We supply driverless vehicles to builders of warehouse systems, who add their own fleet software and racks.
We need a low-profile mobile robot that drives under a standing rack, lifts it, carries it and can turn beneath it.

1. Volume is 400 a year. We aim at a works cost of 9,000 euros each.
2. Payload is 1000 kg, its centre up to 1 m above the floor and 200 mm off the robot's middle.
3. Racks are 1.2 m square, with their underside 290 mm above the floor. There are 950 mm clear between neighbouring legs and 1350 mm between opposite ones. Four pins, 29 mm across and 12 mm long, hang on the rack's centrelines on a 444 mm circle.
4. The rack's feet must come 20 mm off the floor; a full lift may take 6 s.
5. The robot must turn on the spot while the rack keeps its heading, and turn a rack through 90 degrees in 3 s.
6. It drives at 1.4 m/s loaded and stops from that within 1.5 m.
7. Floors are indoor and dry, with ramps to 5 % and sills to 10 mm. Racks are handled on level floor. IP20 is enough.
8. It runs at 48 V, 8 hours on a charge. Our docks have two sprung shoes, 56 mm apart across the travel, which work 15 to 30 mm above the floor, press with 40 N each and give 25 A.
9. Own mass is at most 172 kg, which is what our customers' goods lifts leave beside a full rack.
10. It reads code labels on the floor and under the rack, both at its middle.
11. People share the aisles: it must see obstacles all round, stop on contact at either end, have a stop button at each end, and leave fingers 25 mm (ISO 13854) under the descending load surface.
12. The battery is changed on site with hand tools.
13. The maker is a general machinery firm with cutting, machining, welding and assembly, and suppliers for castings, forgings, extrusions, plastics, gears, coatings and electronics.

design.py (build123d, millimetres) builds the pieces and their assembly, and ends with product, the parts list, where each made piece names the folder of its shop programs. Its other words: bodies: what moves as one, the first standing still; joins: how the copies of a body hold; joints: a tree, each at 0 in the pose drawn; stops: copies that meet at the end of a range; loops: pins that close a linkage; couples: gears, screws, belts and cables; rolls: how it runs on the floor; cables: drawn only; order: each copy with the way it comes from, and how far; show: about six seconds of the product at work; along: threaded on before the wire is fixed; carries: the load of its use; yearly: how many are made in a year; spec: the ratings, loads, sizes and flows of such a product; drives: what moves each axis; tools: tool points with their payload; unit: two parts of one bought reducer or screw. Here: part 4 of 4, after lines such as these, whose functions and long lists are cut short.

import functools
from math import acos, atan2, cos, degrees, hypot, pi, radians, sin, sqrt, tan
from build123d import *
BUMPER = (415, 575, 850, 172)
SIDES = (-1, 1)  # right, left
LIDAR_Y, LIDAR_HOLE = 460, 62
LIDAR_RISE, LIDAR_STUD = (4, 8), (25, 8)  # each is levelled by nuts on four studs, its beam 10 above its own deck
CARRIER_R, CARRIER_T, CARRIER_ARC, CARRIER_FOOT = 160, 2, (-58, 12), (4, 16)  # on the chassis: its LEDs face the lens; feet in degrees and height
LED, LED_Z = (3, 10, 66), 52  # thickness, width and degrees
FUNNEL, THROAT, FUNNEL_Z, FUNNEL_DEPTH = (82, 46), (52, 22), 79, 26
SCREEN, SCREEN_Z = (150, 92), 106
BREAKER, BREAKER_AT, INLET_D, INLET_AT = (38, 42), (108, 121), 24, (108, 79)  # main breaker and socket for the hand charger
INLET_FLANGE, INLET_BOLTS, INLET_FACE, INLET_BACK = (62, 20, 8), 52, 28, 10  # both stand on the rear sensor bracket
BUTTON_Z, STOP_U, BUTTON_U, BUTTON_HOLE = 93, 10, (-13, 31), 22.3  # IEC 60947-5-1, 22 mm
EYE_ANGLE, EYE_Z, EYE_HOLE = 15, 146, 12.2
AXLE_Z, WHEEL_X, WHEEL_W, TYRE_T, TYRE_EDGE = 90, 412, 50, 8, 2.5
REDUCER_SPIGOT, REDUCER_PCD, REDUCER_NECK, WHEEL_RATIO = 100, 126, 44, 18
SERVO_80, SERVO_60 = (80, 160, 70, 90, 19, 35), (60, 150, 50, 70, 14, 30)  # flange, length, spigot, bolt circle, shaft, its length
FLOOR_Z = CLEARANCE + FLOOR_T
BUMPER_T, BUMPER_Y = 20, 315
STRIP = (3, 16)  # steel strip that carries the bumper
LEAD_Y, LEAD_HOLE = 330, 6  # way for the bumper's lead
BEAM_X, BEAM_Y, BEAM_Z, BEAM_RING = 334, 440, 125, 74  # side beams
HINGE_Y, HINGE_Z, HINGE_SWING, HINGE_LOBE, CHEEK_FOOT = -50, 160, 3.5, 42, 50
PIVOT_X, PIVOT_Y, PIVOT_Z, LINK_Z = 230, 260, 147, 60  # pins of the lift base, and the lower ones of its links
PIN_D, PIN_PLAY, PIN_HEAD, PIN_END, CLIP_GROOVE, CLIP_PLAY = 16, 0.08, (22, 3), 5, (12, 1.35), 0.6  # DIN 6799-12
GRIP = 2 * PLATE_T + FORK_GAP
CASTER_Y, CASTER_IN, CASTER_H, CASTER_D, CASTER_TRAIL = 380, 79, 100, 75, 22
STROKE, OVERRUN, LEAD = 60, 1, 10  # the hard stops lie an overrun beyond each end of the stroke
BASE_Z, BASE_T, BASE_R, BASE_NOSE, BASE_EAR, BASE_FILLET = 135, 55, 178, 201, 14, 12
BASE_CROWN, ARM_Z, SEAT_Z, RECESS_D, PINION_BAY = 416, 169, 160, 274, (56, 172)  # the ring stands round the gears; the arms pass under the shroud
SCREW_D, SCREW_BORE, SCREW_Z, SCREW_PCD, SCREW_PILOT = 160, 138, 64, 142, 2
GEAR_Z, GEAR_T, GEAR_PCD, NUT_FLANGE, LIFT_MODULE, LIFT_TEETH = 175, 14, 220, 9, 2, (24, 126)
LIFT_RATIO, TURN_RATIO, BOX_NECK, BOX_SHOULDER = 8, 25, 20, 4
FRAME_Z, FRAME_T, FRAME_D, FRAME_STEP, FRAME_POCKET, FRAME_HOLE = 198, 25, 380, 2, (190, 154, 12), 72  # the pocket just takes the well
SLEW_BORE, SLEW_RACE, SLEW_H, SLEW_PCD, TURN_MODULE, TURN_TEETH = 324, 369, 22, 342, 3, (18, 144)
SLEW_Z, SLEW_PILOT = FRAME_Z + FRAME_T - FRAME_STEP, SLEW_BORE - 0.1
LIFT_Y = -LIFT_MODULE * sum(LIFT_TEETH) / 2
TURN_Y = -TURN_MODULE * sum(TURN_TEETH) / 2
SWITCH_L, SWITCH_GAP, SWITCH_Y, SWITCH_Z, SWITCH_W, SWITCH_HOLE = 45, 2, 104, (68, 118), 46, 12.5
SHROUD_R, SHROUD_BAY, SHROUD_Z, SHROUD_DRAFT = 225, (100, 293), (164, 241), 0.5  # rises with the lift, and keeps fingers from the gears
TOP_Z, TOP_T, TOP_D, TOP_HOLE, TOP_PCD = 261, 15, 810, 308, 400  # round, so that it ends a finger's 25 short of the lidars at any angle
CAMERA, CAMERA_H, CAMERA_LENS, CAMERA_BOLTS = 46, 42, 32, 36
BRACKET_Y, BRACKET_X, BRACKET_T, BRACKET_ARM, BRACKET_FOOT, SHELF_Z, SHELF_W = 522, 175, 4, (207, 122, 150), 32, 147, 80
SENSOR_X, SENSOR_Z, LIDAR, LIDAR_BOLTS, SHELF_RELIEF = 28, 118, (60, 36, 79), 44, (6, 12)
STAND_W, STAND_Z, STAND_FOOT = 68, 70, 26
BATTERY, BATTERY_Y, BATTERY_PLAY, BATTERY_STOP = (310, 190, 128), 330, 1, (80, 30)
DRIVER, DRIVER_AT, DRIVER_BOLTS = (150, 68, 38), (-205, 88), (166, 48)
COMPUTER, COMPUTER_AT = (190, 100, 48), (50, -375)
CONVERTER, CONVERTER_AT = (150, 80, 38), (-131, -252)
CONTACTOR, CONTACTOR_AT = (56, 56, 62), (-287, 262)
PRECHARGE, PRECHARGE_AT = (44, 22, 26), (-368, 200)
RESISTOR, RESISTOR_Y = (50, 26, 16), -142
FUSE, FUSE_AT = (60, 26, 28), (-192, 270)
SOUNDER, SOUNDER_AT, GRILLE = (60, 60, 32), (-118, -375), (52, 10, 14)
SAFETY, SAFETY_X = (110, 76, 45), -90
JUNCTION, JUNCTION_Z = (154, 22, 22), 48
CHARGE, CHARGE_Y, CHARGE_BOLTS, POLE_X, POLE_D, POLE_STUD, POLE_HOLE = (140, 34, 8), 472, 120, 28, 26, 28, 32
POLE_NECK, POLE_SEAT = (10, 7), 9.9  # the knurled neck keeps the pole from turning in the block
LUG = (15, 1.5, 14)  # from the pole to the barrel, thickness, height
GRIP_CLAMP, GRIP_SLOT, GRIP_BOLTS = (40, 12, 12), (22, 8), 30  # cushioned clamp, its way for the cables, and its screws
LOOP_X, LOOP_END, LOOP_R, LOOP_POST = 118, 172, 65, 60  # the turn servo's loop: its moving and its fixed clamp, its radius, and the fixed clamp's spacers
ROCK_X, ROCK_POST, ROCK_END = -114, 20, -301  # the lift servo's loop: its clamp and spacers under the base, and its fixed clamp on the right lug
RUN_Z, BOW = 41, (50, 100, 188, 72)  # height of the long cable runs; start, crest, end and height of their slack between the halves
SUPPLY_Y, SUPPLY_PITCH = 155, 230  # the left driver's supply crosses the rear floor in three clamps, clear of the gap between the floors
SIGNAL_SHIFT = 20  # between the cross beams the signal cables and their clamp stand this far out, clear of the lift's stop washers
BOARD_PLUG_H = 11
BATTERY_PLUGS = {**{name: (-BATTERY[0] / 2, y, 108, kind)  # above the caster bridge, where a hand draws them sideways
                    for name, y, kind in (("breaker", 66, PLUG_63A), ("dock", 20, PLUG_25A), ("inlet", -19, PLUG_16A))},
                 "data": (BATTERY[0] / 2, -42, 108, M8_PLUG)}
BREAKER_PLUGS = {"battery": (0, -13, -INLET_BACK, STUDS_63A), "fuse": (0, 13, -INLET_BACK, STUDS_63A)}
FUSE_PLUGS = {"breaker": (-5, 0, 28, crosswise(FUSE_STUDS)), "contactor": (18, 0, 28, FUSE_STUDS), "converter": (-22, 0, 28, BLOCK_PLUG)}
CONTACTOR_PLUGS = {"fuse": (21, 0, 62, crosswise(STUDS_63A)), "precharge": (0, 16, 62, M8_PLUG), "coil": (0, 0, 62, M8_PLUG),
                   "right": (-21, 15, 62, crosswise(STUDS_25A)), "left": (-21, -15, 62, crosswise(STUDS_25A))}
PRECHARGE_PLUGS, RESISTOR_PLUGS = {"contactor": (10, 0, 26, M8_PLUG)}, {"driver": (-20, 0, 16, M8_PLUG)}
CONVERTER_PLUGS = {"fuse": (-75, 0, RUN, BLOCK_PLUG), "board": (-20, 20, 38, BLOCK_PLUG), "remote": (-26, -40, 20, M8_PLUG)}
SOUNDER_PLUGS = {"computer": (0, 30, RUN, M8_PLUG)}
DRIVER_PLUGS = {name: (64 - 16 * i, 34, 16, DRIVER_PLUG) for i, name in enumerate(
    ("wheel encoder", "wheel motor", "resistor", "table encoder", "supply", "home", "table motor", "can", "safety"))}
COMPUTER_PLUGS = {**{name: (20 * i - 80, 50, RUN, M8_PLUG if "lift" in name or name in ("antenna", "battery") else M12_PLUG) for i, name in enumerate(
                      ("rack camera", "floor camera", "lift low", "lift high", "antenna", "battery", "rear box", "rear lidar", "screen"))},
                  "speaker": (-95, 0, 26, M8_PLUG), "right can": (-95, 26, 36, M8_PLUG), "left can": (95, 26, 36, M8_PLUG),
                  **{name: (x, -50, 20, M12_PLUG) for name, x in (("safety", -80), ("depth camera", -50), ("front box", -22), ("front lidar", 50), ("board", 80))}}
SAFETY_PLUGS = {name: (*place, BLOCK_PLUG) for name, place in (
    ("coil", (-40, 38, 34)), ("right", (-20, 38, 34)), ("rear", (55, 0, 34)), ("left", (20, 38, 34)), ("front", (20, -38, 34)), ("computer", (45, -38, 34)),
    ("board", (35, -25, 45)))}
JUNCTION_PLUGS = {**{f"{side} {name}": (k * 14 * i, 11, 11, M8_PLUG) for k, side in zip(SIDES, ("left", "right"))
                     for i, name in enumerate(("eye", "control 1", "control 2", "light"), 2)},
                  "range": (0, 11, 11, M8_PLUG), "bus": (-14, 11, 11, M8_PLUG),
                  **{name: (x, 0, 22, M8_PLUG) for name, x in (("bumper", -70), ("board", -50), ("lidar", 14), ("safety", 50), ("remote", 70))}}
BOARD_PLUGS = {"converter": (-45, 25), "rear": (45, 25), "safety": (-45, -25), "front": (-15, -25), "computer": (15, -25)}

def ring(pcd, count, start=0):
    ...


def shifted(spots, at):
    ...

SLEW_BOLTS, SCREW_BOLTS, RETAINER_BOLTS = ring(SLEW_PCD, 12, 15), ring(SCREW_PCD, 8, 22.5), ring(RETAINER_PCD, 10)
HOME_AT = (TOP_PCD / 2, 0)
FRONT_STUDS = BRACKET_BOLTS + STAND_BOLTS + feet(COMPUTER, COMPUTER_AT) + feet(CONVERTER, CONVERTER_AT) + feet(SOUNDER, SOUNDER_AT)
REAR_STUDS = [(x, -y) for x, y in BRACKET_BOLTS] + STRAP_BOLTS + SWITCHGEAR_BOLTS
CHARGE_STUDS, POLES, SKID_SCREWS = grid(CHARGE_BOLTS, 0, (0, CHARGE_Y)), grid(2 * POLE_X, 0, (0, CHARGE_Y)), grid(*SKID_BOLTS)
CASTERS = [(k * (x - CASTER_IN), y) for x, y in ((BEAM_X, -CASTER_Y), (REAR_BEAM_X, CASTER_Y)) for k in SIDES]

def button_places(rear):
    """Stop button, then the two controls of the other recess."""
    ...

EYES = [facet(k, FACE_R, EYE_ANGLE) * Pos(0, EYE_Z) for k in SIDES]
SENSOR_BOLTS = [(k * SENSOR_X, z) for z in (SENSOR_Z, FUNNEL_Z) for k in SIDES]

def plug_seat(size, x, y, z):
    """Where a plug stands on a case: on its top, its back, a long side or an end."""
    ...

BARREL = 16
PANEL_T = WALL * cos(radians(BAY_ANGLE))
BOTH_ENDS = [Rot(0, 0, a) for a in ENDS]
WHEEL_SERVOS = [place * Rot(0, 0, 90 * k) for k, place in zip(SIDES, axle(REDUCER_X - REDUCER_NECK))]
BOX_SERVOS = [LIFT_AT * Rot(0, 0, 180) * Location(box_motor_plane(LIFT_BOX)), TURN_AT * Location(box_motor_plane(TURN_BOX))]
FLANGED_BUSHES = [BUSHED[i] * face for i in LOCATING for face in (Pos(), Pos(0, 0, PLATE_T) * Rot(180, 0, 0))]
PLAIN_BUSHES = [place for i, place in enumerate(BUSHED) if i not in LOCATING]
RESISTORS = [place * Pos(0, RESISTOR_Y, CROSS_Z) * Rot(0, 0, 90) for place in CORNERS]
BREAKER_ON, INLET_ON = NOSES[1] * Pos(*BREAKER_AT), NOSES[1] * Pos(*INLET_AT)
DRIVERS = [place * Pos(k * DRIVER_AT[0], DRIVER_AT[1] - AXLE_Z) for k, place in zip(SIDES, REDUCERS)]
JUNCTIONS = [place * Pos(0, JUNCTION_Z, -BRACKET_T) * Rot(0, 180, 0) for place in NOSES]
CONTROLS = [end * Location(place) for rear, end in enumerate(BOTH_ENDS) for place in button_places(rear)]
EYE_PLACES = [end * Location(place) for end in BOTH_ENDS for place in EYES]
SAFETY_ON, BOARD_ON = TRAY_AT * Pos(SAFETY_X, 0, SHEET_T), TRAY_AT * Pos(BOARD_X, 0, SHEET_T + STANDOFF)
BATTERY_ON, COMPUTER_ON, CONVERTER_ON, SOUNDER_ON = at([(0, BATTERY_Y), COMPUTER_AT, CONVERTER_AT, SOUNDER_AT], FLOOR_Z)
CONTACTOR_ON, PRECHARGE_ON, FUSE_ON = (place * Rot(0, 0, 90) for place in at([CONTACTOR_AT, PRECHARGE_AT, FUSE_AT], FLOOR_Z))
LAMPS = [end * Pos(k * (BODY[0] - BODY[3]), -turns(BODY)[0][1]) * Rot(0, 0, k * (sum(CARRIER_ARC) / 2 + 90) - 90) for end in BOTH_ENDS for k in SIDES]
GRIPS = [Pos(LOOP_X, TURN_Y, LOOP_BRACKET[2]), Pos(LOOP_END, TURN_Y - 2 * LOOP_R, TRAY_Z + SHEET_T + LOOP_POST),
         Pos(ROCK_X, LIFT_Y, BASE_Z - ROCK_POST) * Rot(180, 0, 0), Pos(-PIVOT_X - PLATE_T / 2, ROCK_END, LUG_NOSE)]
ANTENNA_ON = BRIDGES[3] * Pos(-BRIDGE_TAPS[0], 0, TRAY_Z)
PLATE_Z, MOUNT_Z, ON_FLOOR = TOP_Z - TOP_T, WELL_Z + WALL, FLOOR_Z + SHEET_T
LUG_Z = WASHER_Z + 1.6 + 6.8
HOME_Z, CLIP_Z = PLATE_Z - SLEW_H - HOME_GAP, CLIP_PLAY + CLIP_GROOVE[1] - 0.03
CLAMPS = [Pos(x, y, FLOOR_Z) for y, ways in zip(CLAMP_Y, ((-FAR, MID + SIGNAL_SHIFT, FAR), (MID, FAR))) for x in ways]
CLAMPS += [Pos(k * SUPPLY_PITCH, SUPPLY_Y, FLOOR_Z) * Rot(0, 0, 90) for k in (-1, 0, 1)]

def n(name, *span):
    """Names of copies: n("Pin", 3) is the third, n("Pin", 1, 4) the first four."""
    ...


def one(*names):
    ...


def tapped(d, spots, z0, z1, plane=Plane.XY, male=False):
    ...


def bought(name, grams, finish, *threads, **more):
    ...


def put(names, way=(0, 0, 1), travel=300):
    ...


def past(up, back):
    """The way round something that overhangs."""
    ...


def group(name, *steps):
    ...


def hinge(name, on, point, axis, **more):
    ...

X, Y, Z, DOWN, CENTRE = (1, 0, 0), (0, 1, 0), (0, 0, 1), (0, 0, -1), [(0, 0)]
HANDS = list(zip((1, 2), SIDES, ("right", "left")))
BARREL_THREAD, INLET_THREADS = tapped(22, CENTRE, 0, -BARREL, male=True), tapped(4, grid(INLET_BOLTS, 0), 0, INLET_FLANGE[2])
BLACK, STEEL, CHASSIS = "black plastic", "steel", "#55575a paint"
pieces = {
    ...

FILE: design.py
    "Screen": bought("touch screen 5 inch 24 V 5 W", 380, "#1c2a3c plastic", tapped(4, shifted(SENSOR_BOLTS, (0, -SCREEN_Z)), 0, 9)),
    "Stop button": bought("emergency stop button head 22 mm, low, latching", 30, "#e8262c plastic", BARREL_THREAD),
    "Push button": bought("push button head 22 mm (start in front, reset at the rear)", 15, "#2a2a2c plastic", BARREL_THREAD),
    "Key switch": bought("key switch head 22 mm (power in front, brake release at the rear)", 30, "#505154 plastic", BARREL_THREAD),
    "Contact block": bought("ring nut with two-channel contact block 24 V 6 A", 30, BLACK, tapped(22, CENTRE, 0, -BARREL)),
    "Corner sensor": bought("infrared distance sensor M12 x 1, 24 V, 0 to 10 V", 15, "#1a2028 plastic", tapped(12, CENTRE, 0, -24, male=True)),
    "Battery": bought("LiFePO4 battery pack 48 V 27 Ah with protection, thermistors and two charging ports that a charger wakes", 14500, "#28508c paint"),
    "Servo driver": bought("two-axis servo driver 48 V, 2 x 20 A, 60 A peak, CANopen, SS1, SS2, STO, chopper, brake outputs", 600, "aluminium"),
    "Brake resistor": bought("braking resistor 2.2 ohm 50 W, 2 kJ a stop, aluminium case", 60, "aluminium"),
    "Computer": bought("navigation computer 24 V 35 W with inertial sensor and Wi-Fi", 1100, "aluminium"),
    "Converter": bought("DC-DC converter 48 V to 24 V 10 A with remote on", 520, "aluminium"),
    "Contactor": bought("two-pole DC contactor 48 V 150 A, coil 24 V, with mirror contact", 400, BLACK),
    "Precharge relay": bought("precharge relay 48 V with 22 ohm resistor, coil 24 V", 70, BLACK),
    "Main breaker": bought("two-pole DC circuit breaker 80 V 63 A with rocker", 190, "#2a2a2c plastic", INLET_THREADS),
    "Charge socket": bought("charging socket 60 V 16 A, keyed, with pilot contact", 45, "#2a2a2c plastic", INLET_THREADS),
    "Main fuse": bought("fuse block 58 V, 80 A and 10 A, with minus bar", 90, BLACK),
    "Speaker": bought("speaker 8 ohm 5 W", 110, BLACK),
    "Safety controller": bought("two-channel safety controller 24 V 5 W", 320, "#e0b020 plastic"),
    "Junction box": bought("CANopen junction box 24 V 4 A, 15 ports: three analogue inputs, and safety contacts passed through", 140, BLACK),
    "Antenna": bought("Wi-Fi antenna with foot", 25, BLACK),
}
pieces["Lift frame"]["threads"] = tapped(12, [HOME_AT], FRAME_Z, SLEW_Z)
pieces["Charge pole"]["threads"] = tapped(8, CENTRE, POLE_NECK[1], POLE_STUD, male=True)

# The pins may turn in both fork and bush; each is counted with its fork
bodies = {
    "front": one("Front floor"),
    "rear": [*one("Rear floor", "Rear cross beam", "Rear tie", "Rear shell", "Rear panel", "Screen", "Battery", "Contactor", "Precharge relay", "Main fuse",
                  "Main breaker", "Antenna", "Charge block", "Charge skid", "Charge socket", "Plain bush"),
             *n("Inlet screw", 1, 4), *n("Skid screw", 1, 4),
             *[c for name in ("Rear beam", "Rear rail", "Pivot bush", "Battery stop", "Battery strap", "Strap pad", "Charge pole", "Pole washer",
                              "Cable lug", "Charge stud", "Charge nut") for c in n(name, 1, 2)],
             *[c for name in ("Bumper strip", "Bumper", "Left light", "Right light", "Sensor bracket", "Lidar",
                              "Junction box", "Stop button", "Push button", "Key switch") for c in n(name, 2)],
             *[c for name in ("Caster bridge", "Caster plate", "Pivot pin", "Pin clip", "Corner sensor", "Sensor nut", "Junction screw", "Junction nut",
                              "Light carrier", "LED strip") for c in n(name, 3, 4)],
             *n("Short stay", 3, 4), *n("Long stay", 3, 4), *n("Pole nut", 1, 4), *n("Grommet", 5, 7), *n("Cable clamp", 4, len(CLAMPS)), *n("Weld nut", 9, 16),
             *[c for name in ("Shell screw", "Panel screw", "Lidar stud", "Levelling nut", "Lidar nut", "Sensor screw") for c in n(name, 5, 8)],
             *n("Link cheek", 1, 4), *n("Caster screw", 9, 16), *n("Contact block", 4, 6), *n("Bridge screw", 5, 6),
             *n("Rear stud", 1, len(REAR_STUDS)), *n("Rear nut", 1, len(REAR_STUDS))],
    **{f"{side} link": [*n("Swing link", i), *n("Pivot bush", 2 * i + 1, 2 * i + 2), *n("Plain bush", 2 + i)] for i, _, side in HANDS},
    **{f"{side} wheel": [*[c for name in ("Reducer hub", "Wheel rim", "Tyre", "Hub cap") for c in n(name, i)], *n("Wheel screw", 12 * i - 11, 12 * i),
                         *n("Wheel dowel", 2 * i - 1, 2 * i), *n("Hub cap screw", 3 * i - 2, 3 * i)] for i, _, side in HANDS},
    **{f"{side} rotor": n("Wheel servo shaft", i) + n("Reducer input", i) for i, _, side in HANDS},
    **{f"caster {i} swivel": n("Caster fork", i) for i in range(1, 5)},
    **{f"caster {i} wheels": n("Caster wheels", i) for i in range(1, 5)},
    "lift base": [*one("Lift base", "Nut bearing outer", "Bearing retainer", "Lift gearbox", "Table servo", "Switch bracket"), *n("Retainer screw", 1, len(RETAINER_BOLTS)),
                  *n("Lift gearbox screw", 1, 4), *n("Servo screw", 9, 12), *n("Switch bracket screw", 1, 2), *n("Position switch", 1, 2),
                  *n("Switch nut", 1, 4), *n("Guide sleeve", 1, 4), *n("Guide bush", 1, 8), *n("Pivot pin", 5, 8), *n("Pin clip", 5, 8),
                  *n("Short spacer", 1, 2), *n("Loop clamp", 3), *n("Loop clamp screw", 5, 6)],
    "lift nut": [*one("Ball nut", "Nut bearing inner", "Nut circlip", "Nut gear"), *n("Gear screw", 1, 8)],
    "lift pinion": one("Lift gearbox shaft", "Lift pinion", "Lift pinion washer", "Lift pinion screw"),
    "lift rotor": one("Table servo shaft", "Lift gearbox input"),
    "lift": [*one("Lift frame", "Lift shroud", "Ball screw", "Turn gearbox", "Slewing ring", "Camera well", "Camera mount", "Code camera"),
             *n("Table servo", 2), *n("Servo screw", 13, 16), *n("Guide post", 1, 4), *n("Stop washer", 1, 4), *n("Stop screw", 1, 4), *n("Shroud screw", 1, 4),
             *n("Post screw", 1, 16), *n("Frame screw", 1, 8), *n("Turn gearbox screw", 1, 4), *n("Slewing screw", 1, 12), *n("Well screw", 1, 4),
             *n("Camera screw", 1, 4), *n("Position switch", 3), *n("Switch nut", 5), *one("Loop bracket", "Loop clamp"), *n("Loop bracket screw", 1, 2),
             *n("Loop clamp screw", 1, 2)],
    "turn pinion": one("Turn gearbox shaft", "Turn pinion", "Turn pinion washer", "Turn pinion screw"),
    "turn rotor": n("Table servo shaft", 2) + one("Turn gearbox input"),
    "turntable": [*one("Top plate", "Slewing gear"), *n("Plate screw", 1, 8), *n("Plate dowel", 1, 2), *n("Plate socket", 1, 4), *n("Socket screw", 1, 8)],
}


def welds(end, i):
    """MAG fillet welds of one chassis half, and its projection-welded nuts; i is 1 in front and 2 at the rear."""
    floor, cross, beams = f"{end} floor-1", f"{end} cross beam-1", n(f"{end} beam", 1, 2)
    on_beams = [n(name, 2 * i - 1, 2 * i) for name in ("Caster bridge", "Short stay", "Long stay")]
    forks, webs = (n("Lift lug", 1, 2), n("Corner web", 1, 2)) if i == 1 else (n("Link cheek", 1, 4), [])
    standing = webs if i == 1 else forks + n("Battery stop", 1, 2)
    pairs = [(c, floor) for c in [cross, *beams, *standing, *n("Bumper strip", i), *n("Light carrier", 2 * i - 1, 2 * i), *n(f"{end} rail", 1, 2)]]
    pairs += [(f"Weld nut-{j}", f"Caster bridge-{(j + 3) // 4}") for j in range(8 * i - 7, 8 * i + 1)]
    pairs += [(cross, c) for c in beams + forks + webs] + [pair for both in on_beams for pair in zip(both, beams)] + list(zip(forks, 2 * on_beams[0]))
    pairs += [(deck, c) for deck, *others in zip(n("Corner deck", 1, 2), beams, webs, n("Hinge cheek", 1, 2)) for c in (cross, *others)]
    pairs += [(f"{end} tie-1", c) for c in (on_beams[0] if i == 1 else beams)]
    return [[a, b, "weld"] for a, b in pairs]


def bush_steps(flanged, plain):
    """A pair of flanged bushes from both faces of its eye, and a plain bush."""
    way = lambda place: [-round(v) for v in place.z_axis.direction]
    return [*[put(n("Pivot bush", j), way(FLANGED_BUSHES[j - 1]), 20) for j in (flanged, flanged + 1)],
            put(n("Plain bush", plain), way(PLAIN_BUSHES[plain - 1]), 20)]


def chassis_steps(end, i):
    forks = ([put(n(name, 1, 2)) for name in ("Corner web", "Corner deck", "Hinge cheek", "Lift lug")] if i == 1 else
             [put(n("Link cheek", 1, 4)), put(n("Battery stop", 1, 2))])
    studs = n("Front stud", 1, len(FRONT_STUDS)) if i == 1 else n("Rear stud", 1, len(REAR_STUDS)) + n("Charge stud", 1, 2)
    fitted = bush_steps(7, 2) if i == 1 else [*bush_steps(1, 1), put(one("Charge skid"), DOWN, 30), put(n("Skid screw", 1, 4), DOWN, 30)]
    casters = [[*n("Caster plate", j), *n("Caster fork", j), *n("Caster wheels", j)] for j in (2 * i - 1, 2 * i)]
    bridges = [step for j in (2 * i - 1, 2 * i)
               for step in (group(f"bridge {j}", {"put": n("Caster bridge", j)}, put(n("Weld nut", 4 * j - 3, 4 * j))), put([f"@bridge {j}"]))]
    return [{"put": one(f"{end} floor")}, put(studs, DOWN, 30), put(n("Light carrier", 2 * i - 1, 2 * i)), put(n(f"{end} beam", 1, 2)),
            put(one(f"{end} cross beam")), *forks, *bridges, put(one(f"{end} tie")), put(n("Short stay", 2 * i - 1, 2 * i) + n("Long stay", 2 * i - 1, 2 * i)),
            put(n("Bumper strip", i)), put(n(f"{end} rail", 1, 2)), *fitted, *[put(c, DOWN, 120) for c in casters], put(n("Caster screw", 8 * i - 7, 8 * i), DOWN, 120),
            put(n("Grommet", 4 * i - 3, 3 * i + 1), (0, 2 * i - 3, 0), 12),
            {"put": n("Cable clamp", 1, 3), "path": past(20, 40)} if i == 1 else put(n("Cable clamp", 4, len(CLAMPS))),
            *[put(n("LED strip", j), [round(v, 4) for v in LAMPS[j - 1].x_axis.direction], 30) for j in (2 * i - 1, 2 * i)]]


def clamp_steps(i, way=Z):
    return [put(n("Loop clamp", i), way, 20), put(n("Loop clamp screw", 2 * i - 1, 2 * i), way, 20)]


def pin_steps(first):
    """Two pins from outside, then their clips from above."""
    return [*[put(n("Pivot pin", first + i - 1), (k, 0, 0), GRIP + PIN_END + 4) for i, k, _ in HANDS], put(n("Pin clip", first, first + 1), Z, 25)]


def drive_steps(i, k):
    out, inward = (k, 0, 0), (-k, 0, 0)
    return [put(n("Wheel reducer", i) + n("Reducer hub", i) + n("Reducer input", i), out, 120),
            {"put": n("Reducer screw", 6 * i - 5, 6 * i), "path": [[-k * 80, 0, 0], [0, 0, 200]]},
            put(n("Wheel servo", i) + n("Wheel servo shaft", i), inward, 40), put(n("Servo screw", 4 * i - 3, 4 * i), inward, 170),
            put(n("Servo driver", i), out, 80), put(n("Driver screw", 4 * i - 3, 4 * i), out, 80),
            put(n("Brake resistor", i), Z, 40), put(n("Resistor screw", 2 * i - 1, 2 * i), Z, 20), put(n("Wheel dowel", 2 * i - 1, 2 * i), out, 30),
            group(f"wheel {i}", {"put": n("Wheel rim", i)}, {"put": n("Tyre", i), "in_place": "poured"}),  # it is injected round the primed rim
            put([f"@wheel {i}"], out, 80), put(n("Wheel screw", 12 * i - 11, 12 * i), out, 30),
            put(n("Hub cap", i), out, 20), put(n("Hub cap screw", 3 * i - 2, 3 * i), out, 20)]


def link_steps(i, side):
    return [group(f"{side} swing", {"put": n("Swing link", i)}, *bush_steps(2 * i + 1, 2 + i)), put([f"@{side} swing"])]


def gearmotor_steps(name, i, way, *more):
    return [group(f"{name} gearmotor", {"put": one(f"{name} gearbox", f"{name} gearbox shaft", f"{name} gearbox input")},
                  put(n("Table servo", i) + n("Table servo shaft", i), way, 40), put(n("Servo screw", 4 * i + 5, 4 * i + 8), way, 160), *more),
            put([f"@{name} gearmotor"], DOWN, 60), put(n(f"{name} gearbox screw", 1, 4))]


def pinion_steps(name):
    return [put(one(f"{name} pinion{part}"), Z, 60) for part in ("", " washer", " screw")]


def nose_steps(end, i):
    """A sensor bracket with its lidar, its sensors and its panel."""
    out = (0, 2 * i - 3, 0)
    inward, along = tuple(-v for v in out), lambda place, k: [round(k * v, 4) for v in place.z_axis.direction]
    controls = [step for j, name in enumerate(("Stop button", "Push button", "Key switch"), 3 * i - 3)
                for step in (put(n(name, i), along(CONTROLS[j], 1), 30), put(n("Contact block", j + 1), along(CONTROLS[j], -1), 30))]
    eyes = [step for j in (2 * i - 2, 2 * i - 1)
            for step in (put(n("Corner sensor", j + 1), along(EYE_PLACES[j], 1), 30), put(n("Sensor nut", j + 1), along(EYE_PLACES[j], -1), 30))]
    inlets = [put(one("Main breaker", "Charge socket"), out, 50), put(n("Inlet screw", 1, 4), inward, 30)] if i == 2 else []
    studs, upper, lower = (put(n(name, 4 * i - 3, 4 * i), DOWN, 30) for name in ("Lidar stud", "Levelling nut", "Lidar nut"))
    return [group(f"{end} nose", {"put": n("Sensor bracket", i)}, group(f"{end} scanner", {"put": n("Lidar", i)}, studs, upper), put([f"@{end} scanner"]), lower,
                  put(n("Junction box", i), inward, 100), put(n("Junction screw", 2 * i - 1, 2 * i), inward, 100),
                  put(n("Junction nut", 2 * i - 1, 2 * i), out, 20),
                  put(one("Depth camera", "Range sensor") if i == 1 else one("Screen"), out, 50), put(n("Sensor screw", 4 * i - 3, 4 * i), inward, 30),
                  *inlets, group(f"{end} face", {"put": one(f"{end} panel")}, *controls, *eyes), put([f"@{end} face"], out, 100),
                  put(n("Panel screw", 4 * i - 3, 4 * i), inward, 30)),
            put(n("Bumper", i), out, 300), put([f"@{end} nose"])]

def shell_steps(end, i):
    lights = [put(n(f"{side} light", i), DOWN, 50) for side in ("Left", "Right")]
    return [group(f"{end} cover", {"put": one(f"{end} shell")}, *lights), put([f"@{end} cover"]), put(n("Shell screw", 4 * i - 3, 4 * i))]


# Service: wheels and casters come off from outside, and breaker and charging socket lie in the rear panel. With the lift raised and the breaker off,
# each shell, which has no lead, is unscrewed, lifted over its lidar and slid off. Two loose props astride the rear beams
# then hold the plate. The battery's plugs are drawn sideways; it is then lifted over the
# lift's arm and slides out to the right, between the stays.
order = [
    *chassis_steps("Front", 1),
    group("rear half", *chassis_steps("Rear", 2)), put(["@rear half"], Y, 250), *pin_steps(1),
    *[{"put": n("Stop pin", i), "path": [[-k * 90, 0, 0], [0, 0, 200]]} for i, k, _ in HANDS],
    *[put(n(name, i), (k, 0, 0), 30) for name in ("Stop pin washer", "Stop pin screw") for i, k, _ in HANDS],
    *[step for i, k, _ in HANDS for step in drive_steps(i, k)],
    *[step for i, _, side in HANDS for step in link_steps(i, side)], *pin_steps(3),
    group("floor camera", {"put": one("Camera stand")}, put(n("Code camera", 2)), put(n("Camera screw", 5, 8), DOWN, 30)), put(["@floor camera"]),
    {"put": one("Computer"), "path": past(13, 14)}, put(one("Converter", "Speaker")), *nose_steps("Front", 1), put(n("Front nut", 1, len(FRONT_STUDS)), Z, 20),
    group("lift module", {"put": one("Lift base")}, put(n("Guide sleeve", 1, 4), DOWN, 70), put(n("Guide bush", 1, 4), DOWN, 30), put(n("Guide bush", 5, 8)),
          put(n("Short spacer", 1, 2), DOWN, 30), *clamp_steps(3, DOWN), *gearmotor_steps("Lift", 1, (-1, 0, 0)),
          put(one("Nut bearing outer", "Nut bearing inner")), put(one("Bearing retainer")), put(n("Retainer screw", 1, len(RETAINER_BOLTS))),
          put(one("Ball nut", "Ball screw")), put(one("Nut circlip"), DOWN, 120),
          group("lift switches", {"put": one("Switch bracket")}, put(n("Position switch", 1, 2), Y, 50), put(n("Switch nut", 1, 2), (0, -1, 0), 20),
                put(n("Switch nut", 3, 4), Y, 30)), put(["@lift switches"], DOWN, 100), put(n("Switch bracket screw", 1, 2), DOWN, 100),
          put(one("Nut gear")), put(n("Gear screw", 1, 8)), *pinion_steps("Lift"), put(n("Guide post", 1, 4)),
          group("frame", {"put": one("Lift frame")}, put(n("Position switch", 3), DOWN, 50), put(n("Switch nut", 5), DOWN, 30),
                put(one("Lift shroud"), DOWN, 190), put(n("Shroud screw", 1, 4), DOWN, 30)), put(["@frame"]),
          put(n("Frame screw", 1, 8)), put(n("Post screw", 1, 16)), put(n("Stop washer", 1, 4), DOWN, 50), put(n("Stop screw", 1, 4), DOWN, 50),
          *gearmotor_steps("Turn", 2, X, put(one("Loop bracket"), (0, -1, 0), 80), put(n("Loop bracket screw", 1, 2), (0, -1, 0), 20), *clamp_steps(1)),
          put(one("Slewing ring", "Slewing gear")), put(n("Slewing screw", 1, 12)), *pinion_steps("Turn")),
    *clamp_steps(4), put(["@lift module"]), *pin_steps(5), *pin_steps(7),
    group("tray", {"put": one("Electronics tray")}, put(one("Safety controller")), put(n("Controller screw", 1, 4)), put(n("Controller nut", 1, 4), DOWN, 20),
          put(n("Board spacer", 1, 6)), put(one("Power board")), put(n("Board screw", 1, 6)), put(n("Long spacer", 1, 2)), *clamp_steps(2)),
    put(["@tray"]), put(one("Antenna")), put(n("Bridge screw", 1, 6)),
    group("charge contacts", {"put": one("Charge block")}, put(n("Charge pole", 1, 2), DOWN, 30), put(n("Pole washer", 1, 2)), put(n("Pole nut", 1, 2))),
    {"put": ["@charge contacts"], "path": past(20, 15)}, put(n("Charge nut", 1, 2)), {"put": n("Cable lug", 1, 2), "path": past(20, 15)}, put(n("Pole nut", 3, 4)),
    put(one("Battery", "Contactor", "Precharge relay", "Main fuse")),
    *[step for i in (1, 2) for step in (group(f"strap {i}", {"put": n("Battery strap", i)}, put(n("Strap pad", i), DOWN, 150)), put([f"@strap {i}"]))],
    *nose_steps("Rear", 2), {"put": n("Rear nut", 1, 4), "path": past(16, -25)}, put(n("Rear nut", 5, len(REAR_STUDS)), Z, 20),
    *shell_steps("Front", 1), *shell_steps("Rear", 2),
    put(one("Camera well")), group("rack camera", {"put": one("Camera mount")}, put(n("Code camera", 1), DOWN, 30), put(n("Camera screw", 1, 4))),
    put(["@rack camera"]), put(n("Well screw", 1, 4)),
    put(n("Plate dowel", 1, 2)), put(one("Top plate")), put(n("Plate screw", 1, 8)), put(n("Plate socket", 1, 4)), put(n("Socket screw", 1, 8)),
]


_ = None  # a coordinate that stays as it was
POWER, DATA, POLARITY = "#e06a10 rubber", "#8a8d90 rubber", ("red rubber", "black rubber")


def spot(place, x, y, z):
    return tuple((place * Pos(x, y, z)).position)


def plugs(place, size, table):
    """The outer face of each plug of a unit."""
    return {name: spot(place * Location(plug_seat(size, *at)), 0, 0, kind[2]) for name, (*at, kind) in table.items()}


def route(radius, first, second, place=Pos()):
    """Two legs, each (body, plug, corners...), joined by a free span, with their corners rounded."""
    corners = []
    for leg in (first, second):
        points = [leg[1]]
        for corner in leg[2:]:
            points.append([old if new is _ else new for old, new in zip(points[-1], corner)])
        corners += [(leg[0], Vector(spot(place, *p))) for p in (points if leg is first else points[::-1])]
    ways = [(b - a).normalized() for (_a, a), (_b, b) in zip(corners, corners[1:])]
    through = [(*corners[0], ways[0])]
    for (body, point), before, after in zip(corners[1:], ways, ways[1:]):
        lead = radius * tan(radians(before.get_angle(after)) / 2)
        through += [(body, point - before * lead, before), (body, point + after * lead, after)] if lead > 0.5 else [(body, point, after)]
    return through + [(*corners[-1], ways[-1])]


def laid(d, finish, through):
    return {"d": d, "finish": finish, "through": [[body, [round(v, 1) for v in point], [round(v, 3) for v in way]] for body, point, way in through]}


def cable(d, first, second, finish="black rubber", place=Pos()):
    """A jacketed cable; its bends have 3.5 diameters."""
    return laid(d, finish, route(3.5 * d, first, second, place))


def twin(d, across, first, second):
    """A plus and a minus lead side by side; across is the way from one to the other at the first plug."""
    through, sides = route(4 * d, first, second), [Vector(across)]
    for (_a, _b, before), (_c, _d, after) in zip(through, through[1:]):
        sides.append(sides[-1] - (before + after) * (sides[-1].dot(after) / (1 + before.dot(after))))
    return [laid(d, finish, [(body, point + side * (k * (d / 2 + 0.2)), way) for (body, point, way), side in zip(through, sides)])
            for k, finish in zip(SIDES, POLARITY)]


def slack(x):
    """The end of a front leg that runs at x under a wheel servo and bows up where the halves' floors meet."""
    return (x, BOW[0], RUN_Z), (x, BOW[1], BOW[3])


def to_loop(d, *leg):
    """A fixed run, as (body, plug, corners...), that ends where a loop begins."""
    return route(3.5 * d, leg[:-1], (leg[0], leg[-1]))


def from_loop(d, *leg):
    return route(3.5 * d, (leg[0], leg[-1]), leg[:-1])


BAT, FUS, BRK = plugs(BATTERY_ON, BATTERY, BATTERY_PLUGS), plugs(FUSE_ON, FUSE, FUSE_PLUGS), plugs(BREAKER_ON, BREAKER, BREAKER_PLUGS)
CON, CNV = plugs(CONTACTOR_ON, CONTACTOR, CONTACTOR_PLUGS), plugs(CONVERTER_ON, CONVERTER, CONVERTER_PLUGS)
PC, SAF = plugs(COMPUTER_ON, COMPUTER, COMPUTER_PLUGS), plugs(SAFETY_ON, SAFETY, SAFETY_PLUGS)
BOX, REAR_BOX = (plugs(place, JUNCTION, JUNCTION_PLUGS) for place in JUNCTIONS)
DRV = {k: plugs(place, DRIVER, {name: (k * x, *rest) for name, (x, *rest) in DRIVER_PLUGS.items()}) for k, place in zip(SIDES, DRIVERS)}
PCB = {name: spot(BOARD_ON, *at, BOARD_PLUG_H) for name, at in BOARD_PLUGS.items()}
BOW_END, LOOP_Z, TOP_RUN = BOW[2], 164, 178
SUPPLY_X, DOCK_Z = 290, 78


def servo_plugs(place, size, end):
    """Motor and encoder plug; end is 1 toward the flange and -1 toward the tail."""
    return [spot(place, k * 10, size[0] / 2 + 7, 14 * end - 0.7 * size[1]) for k in SIDES]


def side_cables(k, servo_place, resistor_place):
    """From a driver to its wheel's motor and encoder, and to its braking resistor."""
    encoder, motor = sorted(servo_plugs(servo_place, SERVO_80, 1), key=lambda p: p[2])
    resistor = plugs(resistor_place, RESISTOR, RESISTOR_PLUGS)["driver"]
    return [*[cable(d, ("front", tip, (k * x, _, _), (_, _, LOOP_Z)), ("front", DRV[k][name], (_, _, LOOP_Z), (k * x, _, _)), finish)
              for tip, d, x, name, finish in ((motor, 8, 256, "wheel motor", POWER), (encoder, 6, 270, "wheel encoder", DATA))],
            cable(5, ("front", resistor, (_, _, 157)), ("front", DRV[k]["resistor"], (_, _, 157)))]


def near_run(name, x, *corners):
    """The leg from the computer through the near window."""
    return ("front", PC[name], (_, -284, _), (x, -215, _), *corners)


def signal_run(name, d, x, *rear_leg):
    lane = x + SIGNAL_SHIFT
    return cable(d, near_run(name, x, (_, -175, _), (lane, -120, _), *slack(lane)), ("rear", *rear_leg, (x, _, RUN_Z), (_, BOW_END, _)), DATA)


def nose_cables(body, place, rise):
    """From a junction box to the controls, corner sensors, lights, lidar and bumper of its end."""
    rear = body == "rear"
    stop_side, other = ("left", "right") if rear else ("right", "left")
    inward, depth = -1 if rear else 1, -PANEL_T - 24  # the leads leave the contact blocks sideways; the outer control's runs over its neighbour
    ways = ([(14 * inward, 0), (40 * inward, 0)], [(-14 * inward, -4), (-40 * inward, -4)], [(0, 17), (0, 33), (-66 * inward, 33), (-96 * inward, 8)])
    leads = [cable(4, (body, *[spot(Location(at), u, v, depth) for u, v in way]), (body, BOX[name], (_, _, BUTTON_Z + up)), place=place)
             for at, way, up, name in zip(button_places(rear), ways, (0, -4, 8), (f"{stop_side} control 1", f"{other} control 2", f"{other} control 1"))]
    for side, name, eye, lamp in zip(SIDES, ("right", "left"), EYES, LAMPS):
        leads.append(cable(3, (body, spot(Location(eye), 0, 0, -24), spot(Location(eye), 0, 0, -42)),
                           (body, BOX[f"{name} eye"], (_, _, 125), (side * 60, _, EYE_Z)), place=place))
        end = [spot(lamp * Rot(0, 0, -side * LED[2] / 2), CARRIER_R + LED[0] / 2 + out, -side * run, LED_Z + LED[1] / 2) for out, run in ((0, 0), (4, 24))]
        leads.append(cable(3, (body, *end, (side * 150, -490, _)), (body, BOX[f"{name} light"], (_, _, 82), (side * 96, -500, 70)), place=place))
    leads.append(cable(4, (body, (-LIDAR[0] / 2, -476, LIDAR_Z + rise), (-56, _, _), (_, _, 125)), (body, BOX["lidar"], (_, -474, _), (_, _, 85)), place=place))
    return leads + [cable(3, (body, (BUMPER[0] - BUMPER_T, -LEAD_Y, FLOOR_Z + STRIP[1] / 2), (354, _, _), (_, -438, _), (335, -456, _), (280, -474, _)),
                          (body, BOX["bumper"], (_, -474, _)), place=place)]


def turn_loop(d, finish, name, lane, x, *lead):
    """From the lift through its clamp, round a free half circle that only tilts with the stroke, to the clamp on the tray and the left driver."""
    moving, fixed, half = spot(GRIPS[0], 0, lane, GRIP_CLAMP[2] / 2), spot(GRIPS[1], 0, -lane, GRIP_CLAMP[2] / 2), GRIP_CLAMP[1] / 2
    return laid(d, finish, to_loop(d, "lift", *lead, (LOOP_X + half, *moving[1:]), (LOOP_X - half, *moving[1:]))
                + from_loop(d, "front", DRV[1][name], (_, _, TOP_RUN), (x, _, _), (x, *fixed[1:]), (LOOP_X + 2 * half, *fixed[1:])))


def lift_loop(d, finish, tip, lane, radius, corners, *tail):
    """From the lift servo through its clamp under the base, in a loop over the low middle of the cross beam, to the clamp on the lug."""
    moving, fixed, half = spot(GRIPS[2], 0, -lane, GRIP_CLAMP[2] / 2), spot(GRIPS[3], 0, -lane, GRIP_CLAMP[2] / 2), GRIP_CLAMP[1] / 2
    start, end = (ROCK_X + half, *moving[1:]), (fixed[0] + half, *fixed[1:])
    loop = route(radius, ("lift base", start, (corners[0], _, _)), ("front", end, (corners[1], _, _)))
    return laid(d, finish, to_loop(d, "lift base", tip, (tip[0] + 6, _, _), (ROCK_X - 10, *moving[1:]), start) + loop[1:-1]
                + from_loop(d, "front", *tail, (_, *fixed[1:]), end))


LIFT_PLUGS, TURN_PLUGS = servo_plugs(BOX_SERVOS[0], SERVO_60, 1), servo_plugs(BOX_SERVOS[1], SERVO_60, 1)
SWITCH_TAIL, LIDAR_Z = SCREW_D / 2 + SWITCH_GAP + SWITCH_L, SHELF_Z + 18
HOME_LEAD = [(HOME_AT[0], -6, HOME_Z - SWITCH_L + 4), *[(*ring(2 * SHROUD_R - 19, 1, -a)[0], _) for a in range(14, 75, 12)]]  # tied inside the shroud

# Rails. Power runs in pairs of silicone leads; the rest are jacketed cables with all the cores of their units. They end in keyed plugs or lugs.
# 48 V, 63 A: battery - main breaker, which isolates it from outside - fuse block (80 A, as a back-up) - contactor (10 mm2) - the two drivers (6 mm2 each).
#   The precharge relay fills the drivers' capacitors through its resistor before the contactor closes; the coil cable has the cores of both.
# 48 V, 25 A: the two poles - the battery's dock port (6 mm2); 48 V, 16 A: the charging socket - its second port (2.5 mm2). Each port is dead until the
#   pack finds a charger's voltage on it, so that a flat robot charges without its computer.
# 48 V, fused 10 A: fuse block - converter (1.5 mm2). The power key starts the converter through the front junction box and the remote lead.
# 24 V, 10 A: converter - power board. From the board: computer 3 A (it feeds lidars, cameras, screen, speaker and lift switches), safety controller
#   2.5 A (it feeds the drivers' logic, the brakes and the contactor's coil), and each junction box 1 A for its sensors and 0.25 A, switched, for its lights.
# Right driver: right wheel and lift servo; left driver: left wheel and turn servo, home switch. Each servo has a motor cable (19 A, 57 A peak, with
#   the brake's pair) and an encoder cable. Those of lift and turntable are drag-chain cables; their loops bend at 7.5 diameters or more.
# CANopen runs from the computer to each driver: set-points go out; odometry, positions and the home switch come back.
# Corner sensors and range sensor (0 to 10 V) - analogue inputs of the junction boxes - CANopen, one cable from each box - computer.
# Stop buttons, bumpers, the lidars' field outputs, start, reset and brake release - junction boxes - safety controller, on two channels.
#   A lidar's field calls SS2: the motors brake into the battery and hold, the contactor stays in, and the robot goes on when the field is free.
#   Stop buttons and bumpers call SS1: the motors brake; at rest, or after 1.5 s, torque goes off, the brakes close and the contactor drops.
#   The holding brakes slip only if power fails. Each driver's resistor takes what a full or disconnected battery can't (0.75 kJ a stop).
cables = [
    *twin(6.5, Y, ("rear", BAT["breaker"], (-240, _, _), (_, 458, _), (-170, 473, 118)), ("rear", BRK["battery"], (_, 473, _))),
    *twin(6.5, X, ("rear", BRK["fuse"], (_, 472, _), (-222, _, 160), (_, 320, _)), ("rear", FUS["breaker"], (_, _, 160))),
    *twin(3.5, X, ("rear", spot(INLET_ON, 0, 0, -INLET_BACK), (_, 465, _), (-255, _, _), (-300, 472, _), (_, _, 136)), ("rear", BAT["inlet"], (-300, _, _))),
    cable(4, ("rear", CON["precharge"], (_, _, 142)), ("rear", plugs(PRECHARGE_ON, PRECHARGE, PRECHARGE_PLUGS)["contactor"], (_, _, 142))),
    *twin(6.5, Y, ("rear", FUS["contactor"], (_, _, 128), (-245, 293, _)), ("rear", CON["fuse"], (_, _, 128))),
    *twin(5.5, X, ("front", DRV[-1]["supply"], (_, _, LOOP_Z), (-SUPPLY_X, _, _), (_, -214, 100), (_, _, RUN_Z), *slack(-SUPPLY_X)),
          ("rear", CON["right"], (_, _, 134), (_, 178, _), (_, _, 60))),
    *twin(5.5, X, ("front", DRV[1]["supply"], (_, _, LOOP_Z), (SUPPLY_X, _, _), (_, -214, 100), (_, _, RUN_Z), (_, BOW[0], _), (_, 85, 64)),
          ("rear", CON["left"], (_, _, 134), (_, SUPPLY_Y, _), (_, _, RUN_Z), (SUPPLY_X, _, _))),
    *twin(3, Y, ("front", CNV["fuse"], (-268, _, _), (_, -32, _), (FUSE_AT[0], 30, _), *slack(FUSE_AT[0])),
          ("rear", FUS["converter"], (_, _, 82), (_, 220, _), (_, _, RUN_Z), (_, BOW_END, _))),
    *[cable(5.5, ("rear", (x, y - LUG[0], LUG_Z + LUG[2]), (_, _, DOCK_Z), (x - 40, 443 - lane, _), (-145 - lane, _, _), (_, _, 120), (-268 + lane, _, _)),
            ("rear", (BAT["dock"][0], BAT["dock"][1] + lane, BAT["dock"][2]), (-268 + lane, _, _)), finish)
      for (x, y), lane, finish in zip(POLES, (-4, 4), POLARITY)],
    cable(3, ("front", CNV["remote"], (_, -474, _)), ("front", BOX["remote"], (_, -474, _))),
    cable(4, ("front", SAF["coil"], (_, -316, _), (_, _, 58), (-195, _, _), (-225, -300, _), (-280, _, _), (_, -240, RUN_Z), *slack(-280)),
          ("rear", CON["coil"], (_, _, 148), (_, 165, _), (_, _, 60))),
    cable(6, ("front", CNV["board"], (_, _, 155)), ("front", PCB["converter"], (_, _, 155))),
    cable(5, ("front", PCB["computer"], (_, _, 150), (PC["board"][0], -466, _)), ("front", PC["board"], (_, -466, _))),
    cable(5, ("front", PCB["safety"], (_, _, 183)), ("front", SAF["board"], (_, _, 183))),
    cable(6, ("front", PCB["front"], (_, _, 152), (_, -464, _)), ("front", BOX["board"], (_, -464, _))),
    cable(6, ("front", PCB["rear"], (_, _, 150), (266, -284, _), (_, _, RUN_Z), *slack(266)),
          ("rear", REAR_BOX["board"], (_, 433, _), (_, _, 126), (266, _, _), (_, 285, _), (_, _, RUN_Z), (_, BOW_END, _))),
    cable(8, ("front", SAF["rear"], (6, _, _), (_, -302, _), (_, _, 86), (170, _, _), (215, -298, 58), (277, _, _), (_, -240, RUN_Z), *slack(277)),
          ("rear", REAR_BOX["safety"], (_, 447, _), (_, _, 126), (277, _, _), (_, 285, _), (_, _, RUN_Z), (_, BOW_END, _)), DATA),
    cable(8, ("front", SAF["front"], (_, -460, _)), ("front", BOX["safety"], (_, -460, _)), DATA),
    cable(5, ("front", SAF["computer"], (_, -452, _)), ("front", PC["safety"], (_, -469, _)), DATA),
    cable(6, ("front", SAF["right"], (_, -308, _), (-180, _, _), (-250, -330, 150), (-318, _, 157)), ("front", DRV[-1]["safety"], (_, _, 157), (-318, _, _)), DATA),
    cable(6, ("front", SAF["left"], (_, -305, _), (-20, -316, 112), (160, _, _), (220, _, 126), (318, _, _)), ("front", DRV[1]["safety"], (_, _, 157), (318, _, _)), DATA),
    cable(5, ("front", PC["right can"], (-72, _, _), (_, -316, 72), (-130, -304, 80), (-185, -297, _), (-215, _, 65), (-312, _, _), (_, -253, 100)),
          ("front", DRV[-1]["can"], (_, _, 157), (-312, _, _)), DATA),
    cable(5, ("front", PC["left can"], (172, _, _), (_, -312, _), (205, -286, 50), (245, -270, _), (312, _, 70), (_, -253, 100)),
          ("front", DRV[1]["can"], (_, _, 157), (312, _, _)), DATA),
    *[lead for side in zip(SIDES, WHEEL_SERVOS, RESISTORS) for lead in side_cables(*side)],
    lift_loop(8, POWER, LIFT_PLUGS[1], 7, 60, (-33, -70), DRV[-1]["table motor"], (_, _, TOP_RUN), (-300, _, _)),
    lift_loop(6, DATA, LIFT_PLUGS[0], -7.5, 46, (-50, -80), DRV[-1]["table encoder"], (_, _, TOP_RUN), (-270, _, _), (_, ROCK_END + 7.5, _)),
    turn_loop(8, POWER, "table motor", 6.5, 302, TURN_PLUGS[0]),
    turn_loop(6, DATA, "table encoder", -7, 278, TURN_PLUGS[1]),
    turn_loop(4, "black rubber", "home", -0.5, 290, *HOME_LEAD, (_, -214, 146), (175, _, _), (_, TURN_Y, _), (150, _, 141)),
    *[cable(4, ("lift base", (0, SWITCH_TAIL, z), (_, 145, _), (x, _, _)), near_run(name, x, (_, 70, _)))
      for z, x, name in zip(SWITCH_Z, (76, 86), ("lift low", "lift high"))],
    cable(5, ("front", (0, 0, STAND_Z + CAMERA_H), (_, _, 132), (40, -38, _), (_, _, RUN_Z)), near_run("floor camera", 64, (_, -90, _)), DATA),
    cable(5, ("lift", (0, 0, MOUNT_Z - CAMERA_H), (_, _, 152), (-45, 32, 146), (-52, -22, 105)),
          near_run("rack camera", 54, (_, -110, _), (15, -62, _), (-20, -52, 60)), DATA),
    cable(6, ("front", (LIDAR[0] / 2, -LIDAR_Y - 10, LIDAR_Z + LIDAR_RISE[0]), (PC["front lidar"][0], _, _)), ("front", PC["front lidar"], (_, -LIDAR_Y - 10, _)), DATA),
    cable(5, ("front", (0, -BRACKET_Y, SENSOR_Z), (_, -466, _)), ("front", PC["depth camera"], (_, -466, _)), DATA),
    cable(3, ("front", (0, -BRACKET_Y, FUNNEL_Z), (_, BOX["range"][1], _)), ("front", BOX["range"])),
    cable(5, ("front", BOX["bus"], (_, _, 98), (PC["front box"][0], -465, _)), ("front", PC["front box"], (_, -465, _)), DATA),
    cable(3, ("front", plugs(SOUNDER_ON, SOUNDER, SOUNDER_PLUGS)["computer"], (_, -325, _), (-62, _, _), (_, -352, _)), ("front", PC["speaker"], (-66, _, _))),
    signal_run("antenna", 3, 168, spot(ANTENNA_ON, -7.5, 0, 8), (164, _, _), (168, 312, _)),
    signal_run("battery", 4, 173, BAT["data"], (177, _, _)),
    signal_run("rear box", 5, 180, REAR_BOX["bus"], (_, _, 108), (60, 486, _), (120, _, _), (180, 466, 138), (196, 400, _), (_, 300, _), (182, 280, 100)),
    signal_run("rear lidar", 6, 187, (LIDAR[0] / 2, LIDAR_Y, LIDAR_Z + LIDAR_RISE[1]), (80, _, _), (130, _, 152), (208, _, _), (_, 296, _), (190, 290, 100)),
    signal_run("screen", 6, 195, (0, BRACKET_Y, SENSOR_Z), (_, 494, _), (110, _, _), (220, 464, 140), (_, 308, _), (199, 305, 100)),
    *[lead for end in zip(("front", "rear"), BOTH_ENDS, LIDAR_RISE) for lead in nose_cables(*end)],
]

product = {
    "name": "Low-profile lifting mobile robot",
    "yearly": 400,
    "pieces": pieces,
    "bodies": bodies,
    "joins": [
        *welds("Front", 1), *welds("Rear", 2),
        *[[f"Pivot bush-{j}", seat, "press"] for i, seat in enumerate(("Rear beam-2", "Swing link-1", "Swing link-2", "Lift lug-2")) for j in (2 * i + 1, 2 * i + 2)],
        *[[bush, seat, "press"] for bush, seat in zip(n("Plain bush", 1, 4), ("Rear beam-1", "Lift lug-1", "Swing link-1", "Swing link-2"))],
        *[[c, f"Guide sleeve-{i}", "press"] for i in range(1, 5) for c in ("Lift base-1", f"Guide bush-{i}", f"Guide bush-{i + 4}")],
        *[[f"Wheel dowel-{j}", f"Reducer hub-{(j + 1) // 2}", "press"] for j in range(1, 5)], *[[c, "Slewing gear-1", "press"] for c in n("Plate dowel", 1, 2)],
        *[[c, "Front floor-1", "press"] for c in n("Front stud", 1, len(FRONT_STUDS))],
        *[[c, "Rear floor-1", "press"] for c in n("Rear stud", 1, len(REAR_STUDS)) + n("Charge stud", 1, 2)],
        *[[c, f"{'Front' if place.position.Y < 0 else 'Rear'} floor-1", "glue"] for c, place in zip(n("Cable clamp", 1, len(CLAMPS)), CLAMPS)],
        *[[f"Strap pad-{i}", f"Battery strap-{i}", "glue"] for i in (1, 2)], *[[c, "Charge block-1", "press"] for c in n("Charge pole", 1, 2)],
        *[[f"Tyre-{i}", f"Wheel rim-{i}", "overmould"] for i in (1, 2)],
        *[[f"Bumper-{i}", f"Bumper strip-{i}", "glue"] for i in (1, 2)],
        *[[f"{side} light-{i}", f"{end} shell-1", "glue"] for i, end in ((1, "Front"), (2, "Rear")) for side in ("Left", "Right")],
        *[[f"LED strip-{i}", f"Light carrier-{i}", "glue"] for i in range(1, 5)],
    ],
    "joints": [
        *[hinge(f"{side} wheel", "front", (k * WHEEL_X, 0, AXLE_Z), X) for _, k, side in HANDS],
        *[hinge(f"{side} rotor", "front", (k * BEAM_X, 0, AXLE_Z), X) for _, k, side in HANDS],
        # nothing holds the hinge: the floor sets it through the six wheels
        {**hinge("chassis hinge", "front", (0, HINGE_Y, HINGE_Z), X, range=[-HINGE_SWING, HINGE_SWING], holds_by="load"), "moves": "rear"},
        *[hinge(f"{side} link", "rear", (k * PIVOT_X, PIVOT_Y, LINK_Z), X) for _, k, side in HANDS],
        hinge("lift base", "front", (0, -PIVOT_Y, PIVOT_Z), X),
        {"name": "lift", "type": "slide", "on": "lift base", "moves": "lift", "at": [0, 0, FRAME_Z], "axis": list(Z), "range": [-OVERRUN, STROKE + OVERRUN]},
        hinge("lift nut", "lift base", (0, 0, SEAT_Z), Z),
        hinge("lift pinion", "lift base", (0, LIFT_Y, BASE_Z), Z),
        hinge("lift rotor", "lift base", BOX_SERVOS[0].position, X),
        hinge("turntable", "lift", (0, 0, PLATE_Z), Z),
        hinge("turn pinion", "lift", (0, TURN_Y, FRAME_Z), Z),
        hinge("turn rotor", "lift", BOX_SERVOS[1].position, X),
        *[hinge(f"caster {i} swivel", "front" if y < 0 else "rear", (x, y, CASTER_H), Z) for i, (x, y) in enumerate(CASTERS, 1)],
        *[hinge(f"caster {i} wheels", f"caster {i} swivel", (x, y + CASTER_TRAIL, CASTER_D / 2), X) for i, (x, y) in enumerate(CASTERS, 1)],
    ],
    "loops": [{"between": [f"{side} link", "lift base"], "at": [k * PIVOT_X, PIVOT_Y, PIVOT_Z], "axis": list(X)} for _, k, side in HANDS],
    "stops": [{"joint": "lift", "at": -OVERRUN, "between": ["Guide post-1", "Lift base-1"]},
              {"joint": "lift", "at": STROKE + OVERRUN, "between": ["Stop washer-1", "Guide sleeve-1"]},
              *[{"joint": "chassis hinge", "at": k * HINGE_SWING, "between": ["Stop pin-1", "Rear beam-1"]} for k in SIDES]],
    "couples": [
        *[{"follows": f"{side} rotor", "drive": f"{side} wheel", "ratio": -WHEEL_RATIO, "between": [f"Reducer input-{i}", f"Reducer hub-{i}"], "unit": True}
          for i, _, side in HANDS],
        {"follows": "lift nut", "drive": "lift", "ratio": -360 / LEAD, "between": ["Ball nut-1", "Ball screw-1"], "unit": True},
        {"follows": "lift pinion", "drive": "lift nut", "ratio": -LIFT_TEETH[1] / LIFT_TEETH[0], "between": ["Lift pinion-1", "Nut gear-1"]},
        {"follows": "lift rotor", "drive": "lift pinion", "ratio": LIFT_RATIO, "between": ["Lift gearbox input-1", "Lift gearbox shaft-1"], "unit": True},
        {"follows": "turn pinion", "drive": "turntable", "ratio": -TURN_TEETH[1] / TURN_TEETH[0], "between": ["Turn pinion-1", "Slewing gear-1"]},
        {"follows": "turn rotor", "drive": "turn pinion", "ratio": TURN_RATIO, "between": ["Turn gearbox input-1", "Turn gearbox shaft-1"], "unit": True},
    ],
    "drives": [
        *[{"joint": f"{side} wheel", "by": [f"Wheel servo-{i}", f"Wheel servo shaft-{i}"], "rated": 41, "peak": 120, "speed": 1000, "brake": True}
          for i, _, side in HANDS],
        # the drivers limit the current of these two: the lift to twice the payload, the turntable to what its gearbox bears
        {"joint": "lift", "by": ["Table servo-1", "Table servo shaft-1"], "rated": 15000, "peak": 20000, "speed": 11.9, "brake": True},
        {"joint": "turntable", "by": ["Table servo-2", "Table servo shaft-2"], "rated": 340, "peak": 700, "speed": 90, "brake": True},
    ],
    "rolls": {"along": [0, -1, 0], "wheels": [*[[f"{side} wheel", f"Tyre-{i}"] for i, _, side in HANDS],
                                              *[[f"caster {i} wheels", f"Caster wheels-{i}"] for i in range(1, 5)]]},
    "tools": [{"on": "Top plate-1", "at": [0, 0, TOP_Z], "payload_kg": 1000}],
    "carries": [{"on": ["Top plate-1"], "newtons": 9810}],
    "cables": cables,
    "order": order,
    "show": [{"move": {"roll": 500}, "seconds": 1.5}, {"move": {"lift": STROKE}, "seconds": 1.5}, {"move": {"turntable": 180}, "seconds": 2},
             {"move": {"roll": 0}, "seconds": 1.5}, {"move": {"lift": 0}, "seconds": 1}],
    "spec": {"size": [2 * BUMPER[0], 2 * BUMPER[1], TOP_Z], "grams": 172000, "volts": 48, "ip": 20, "run_hours": 8},
}
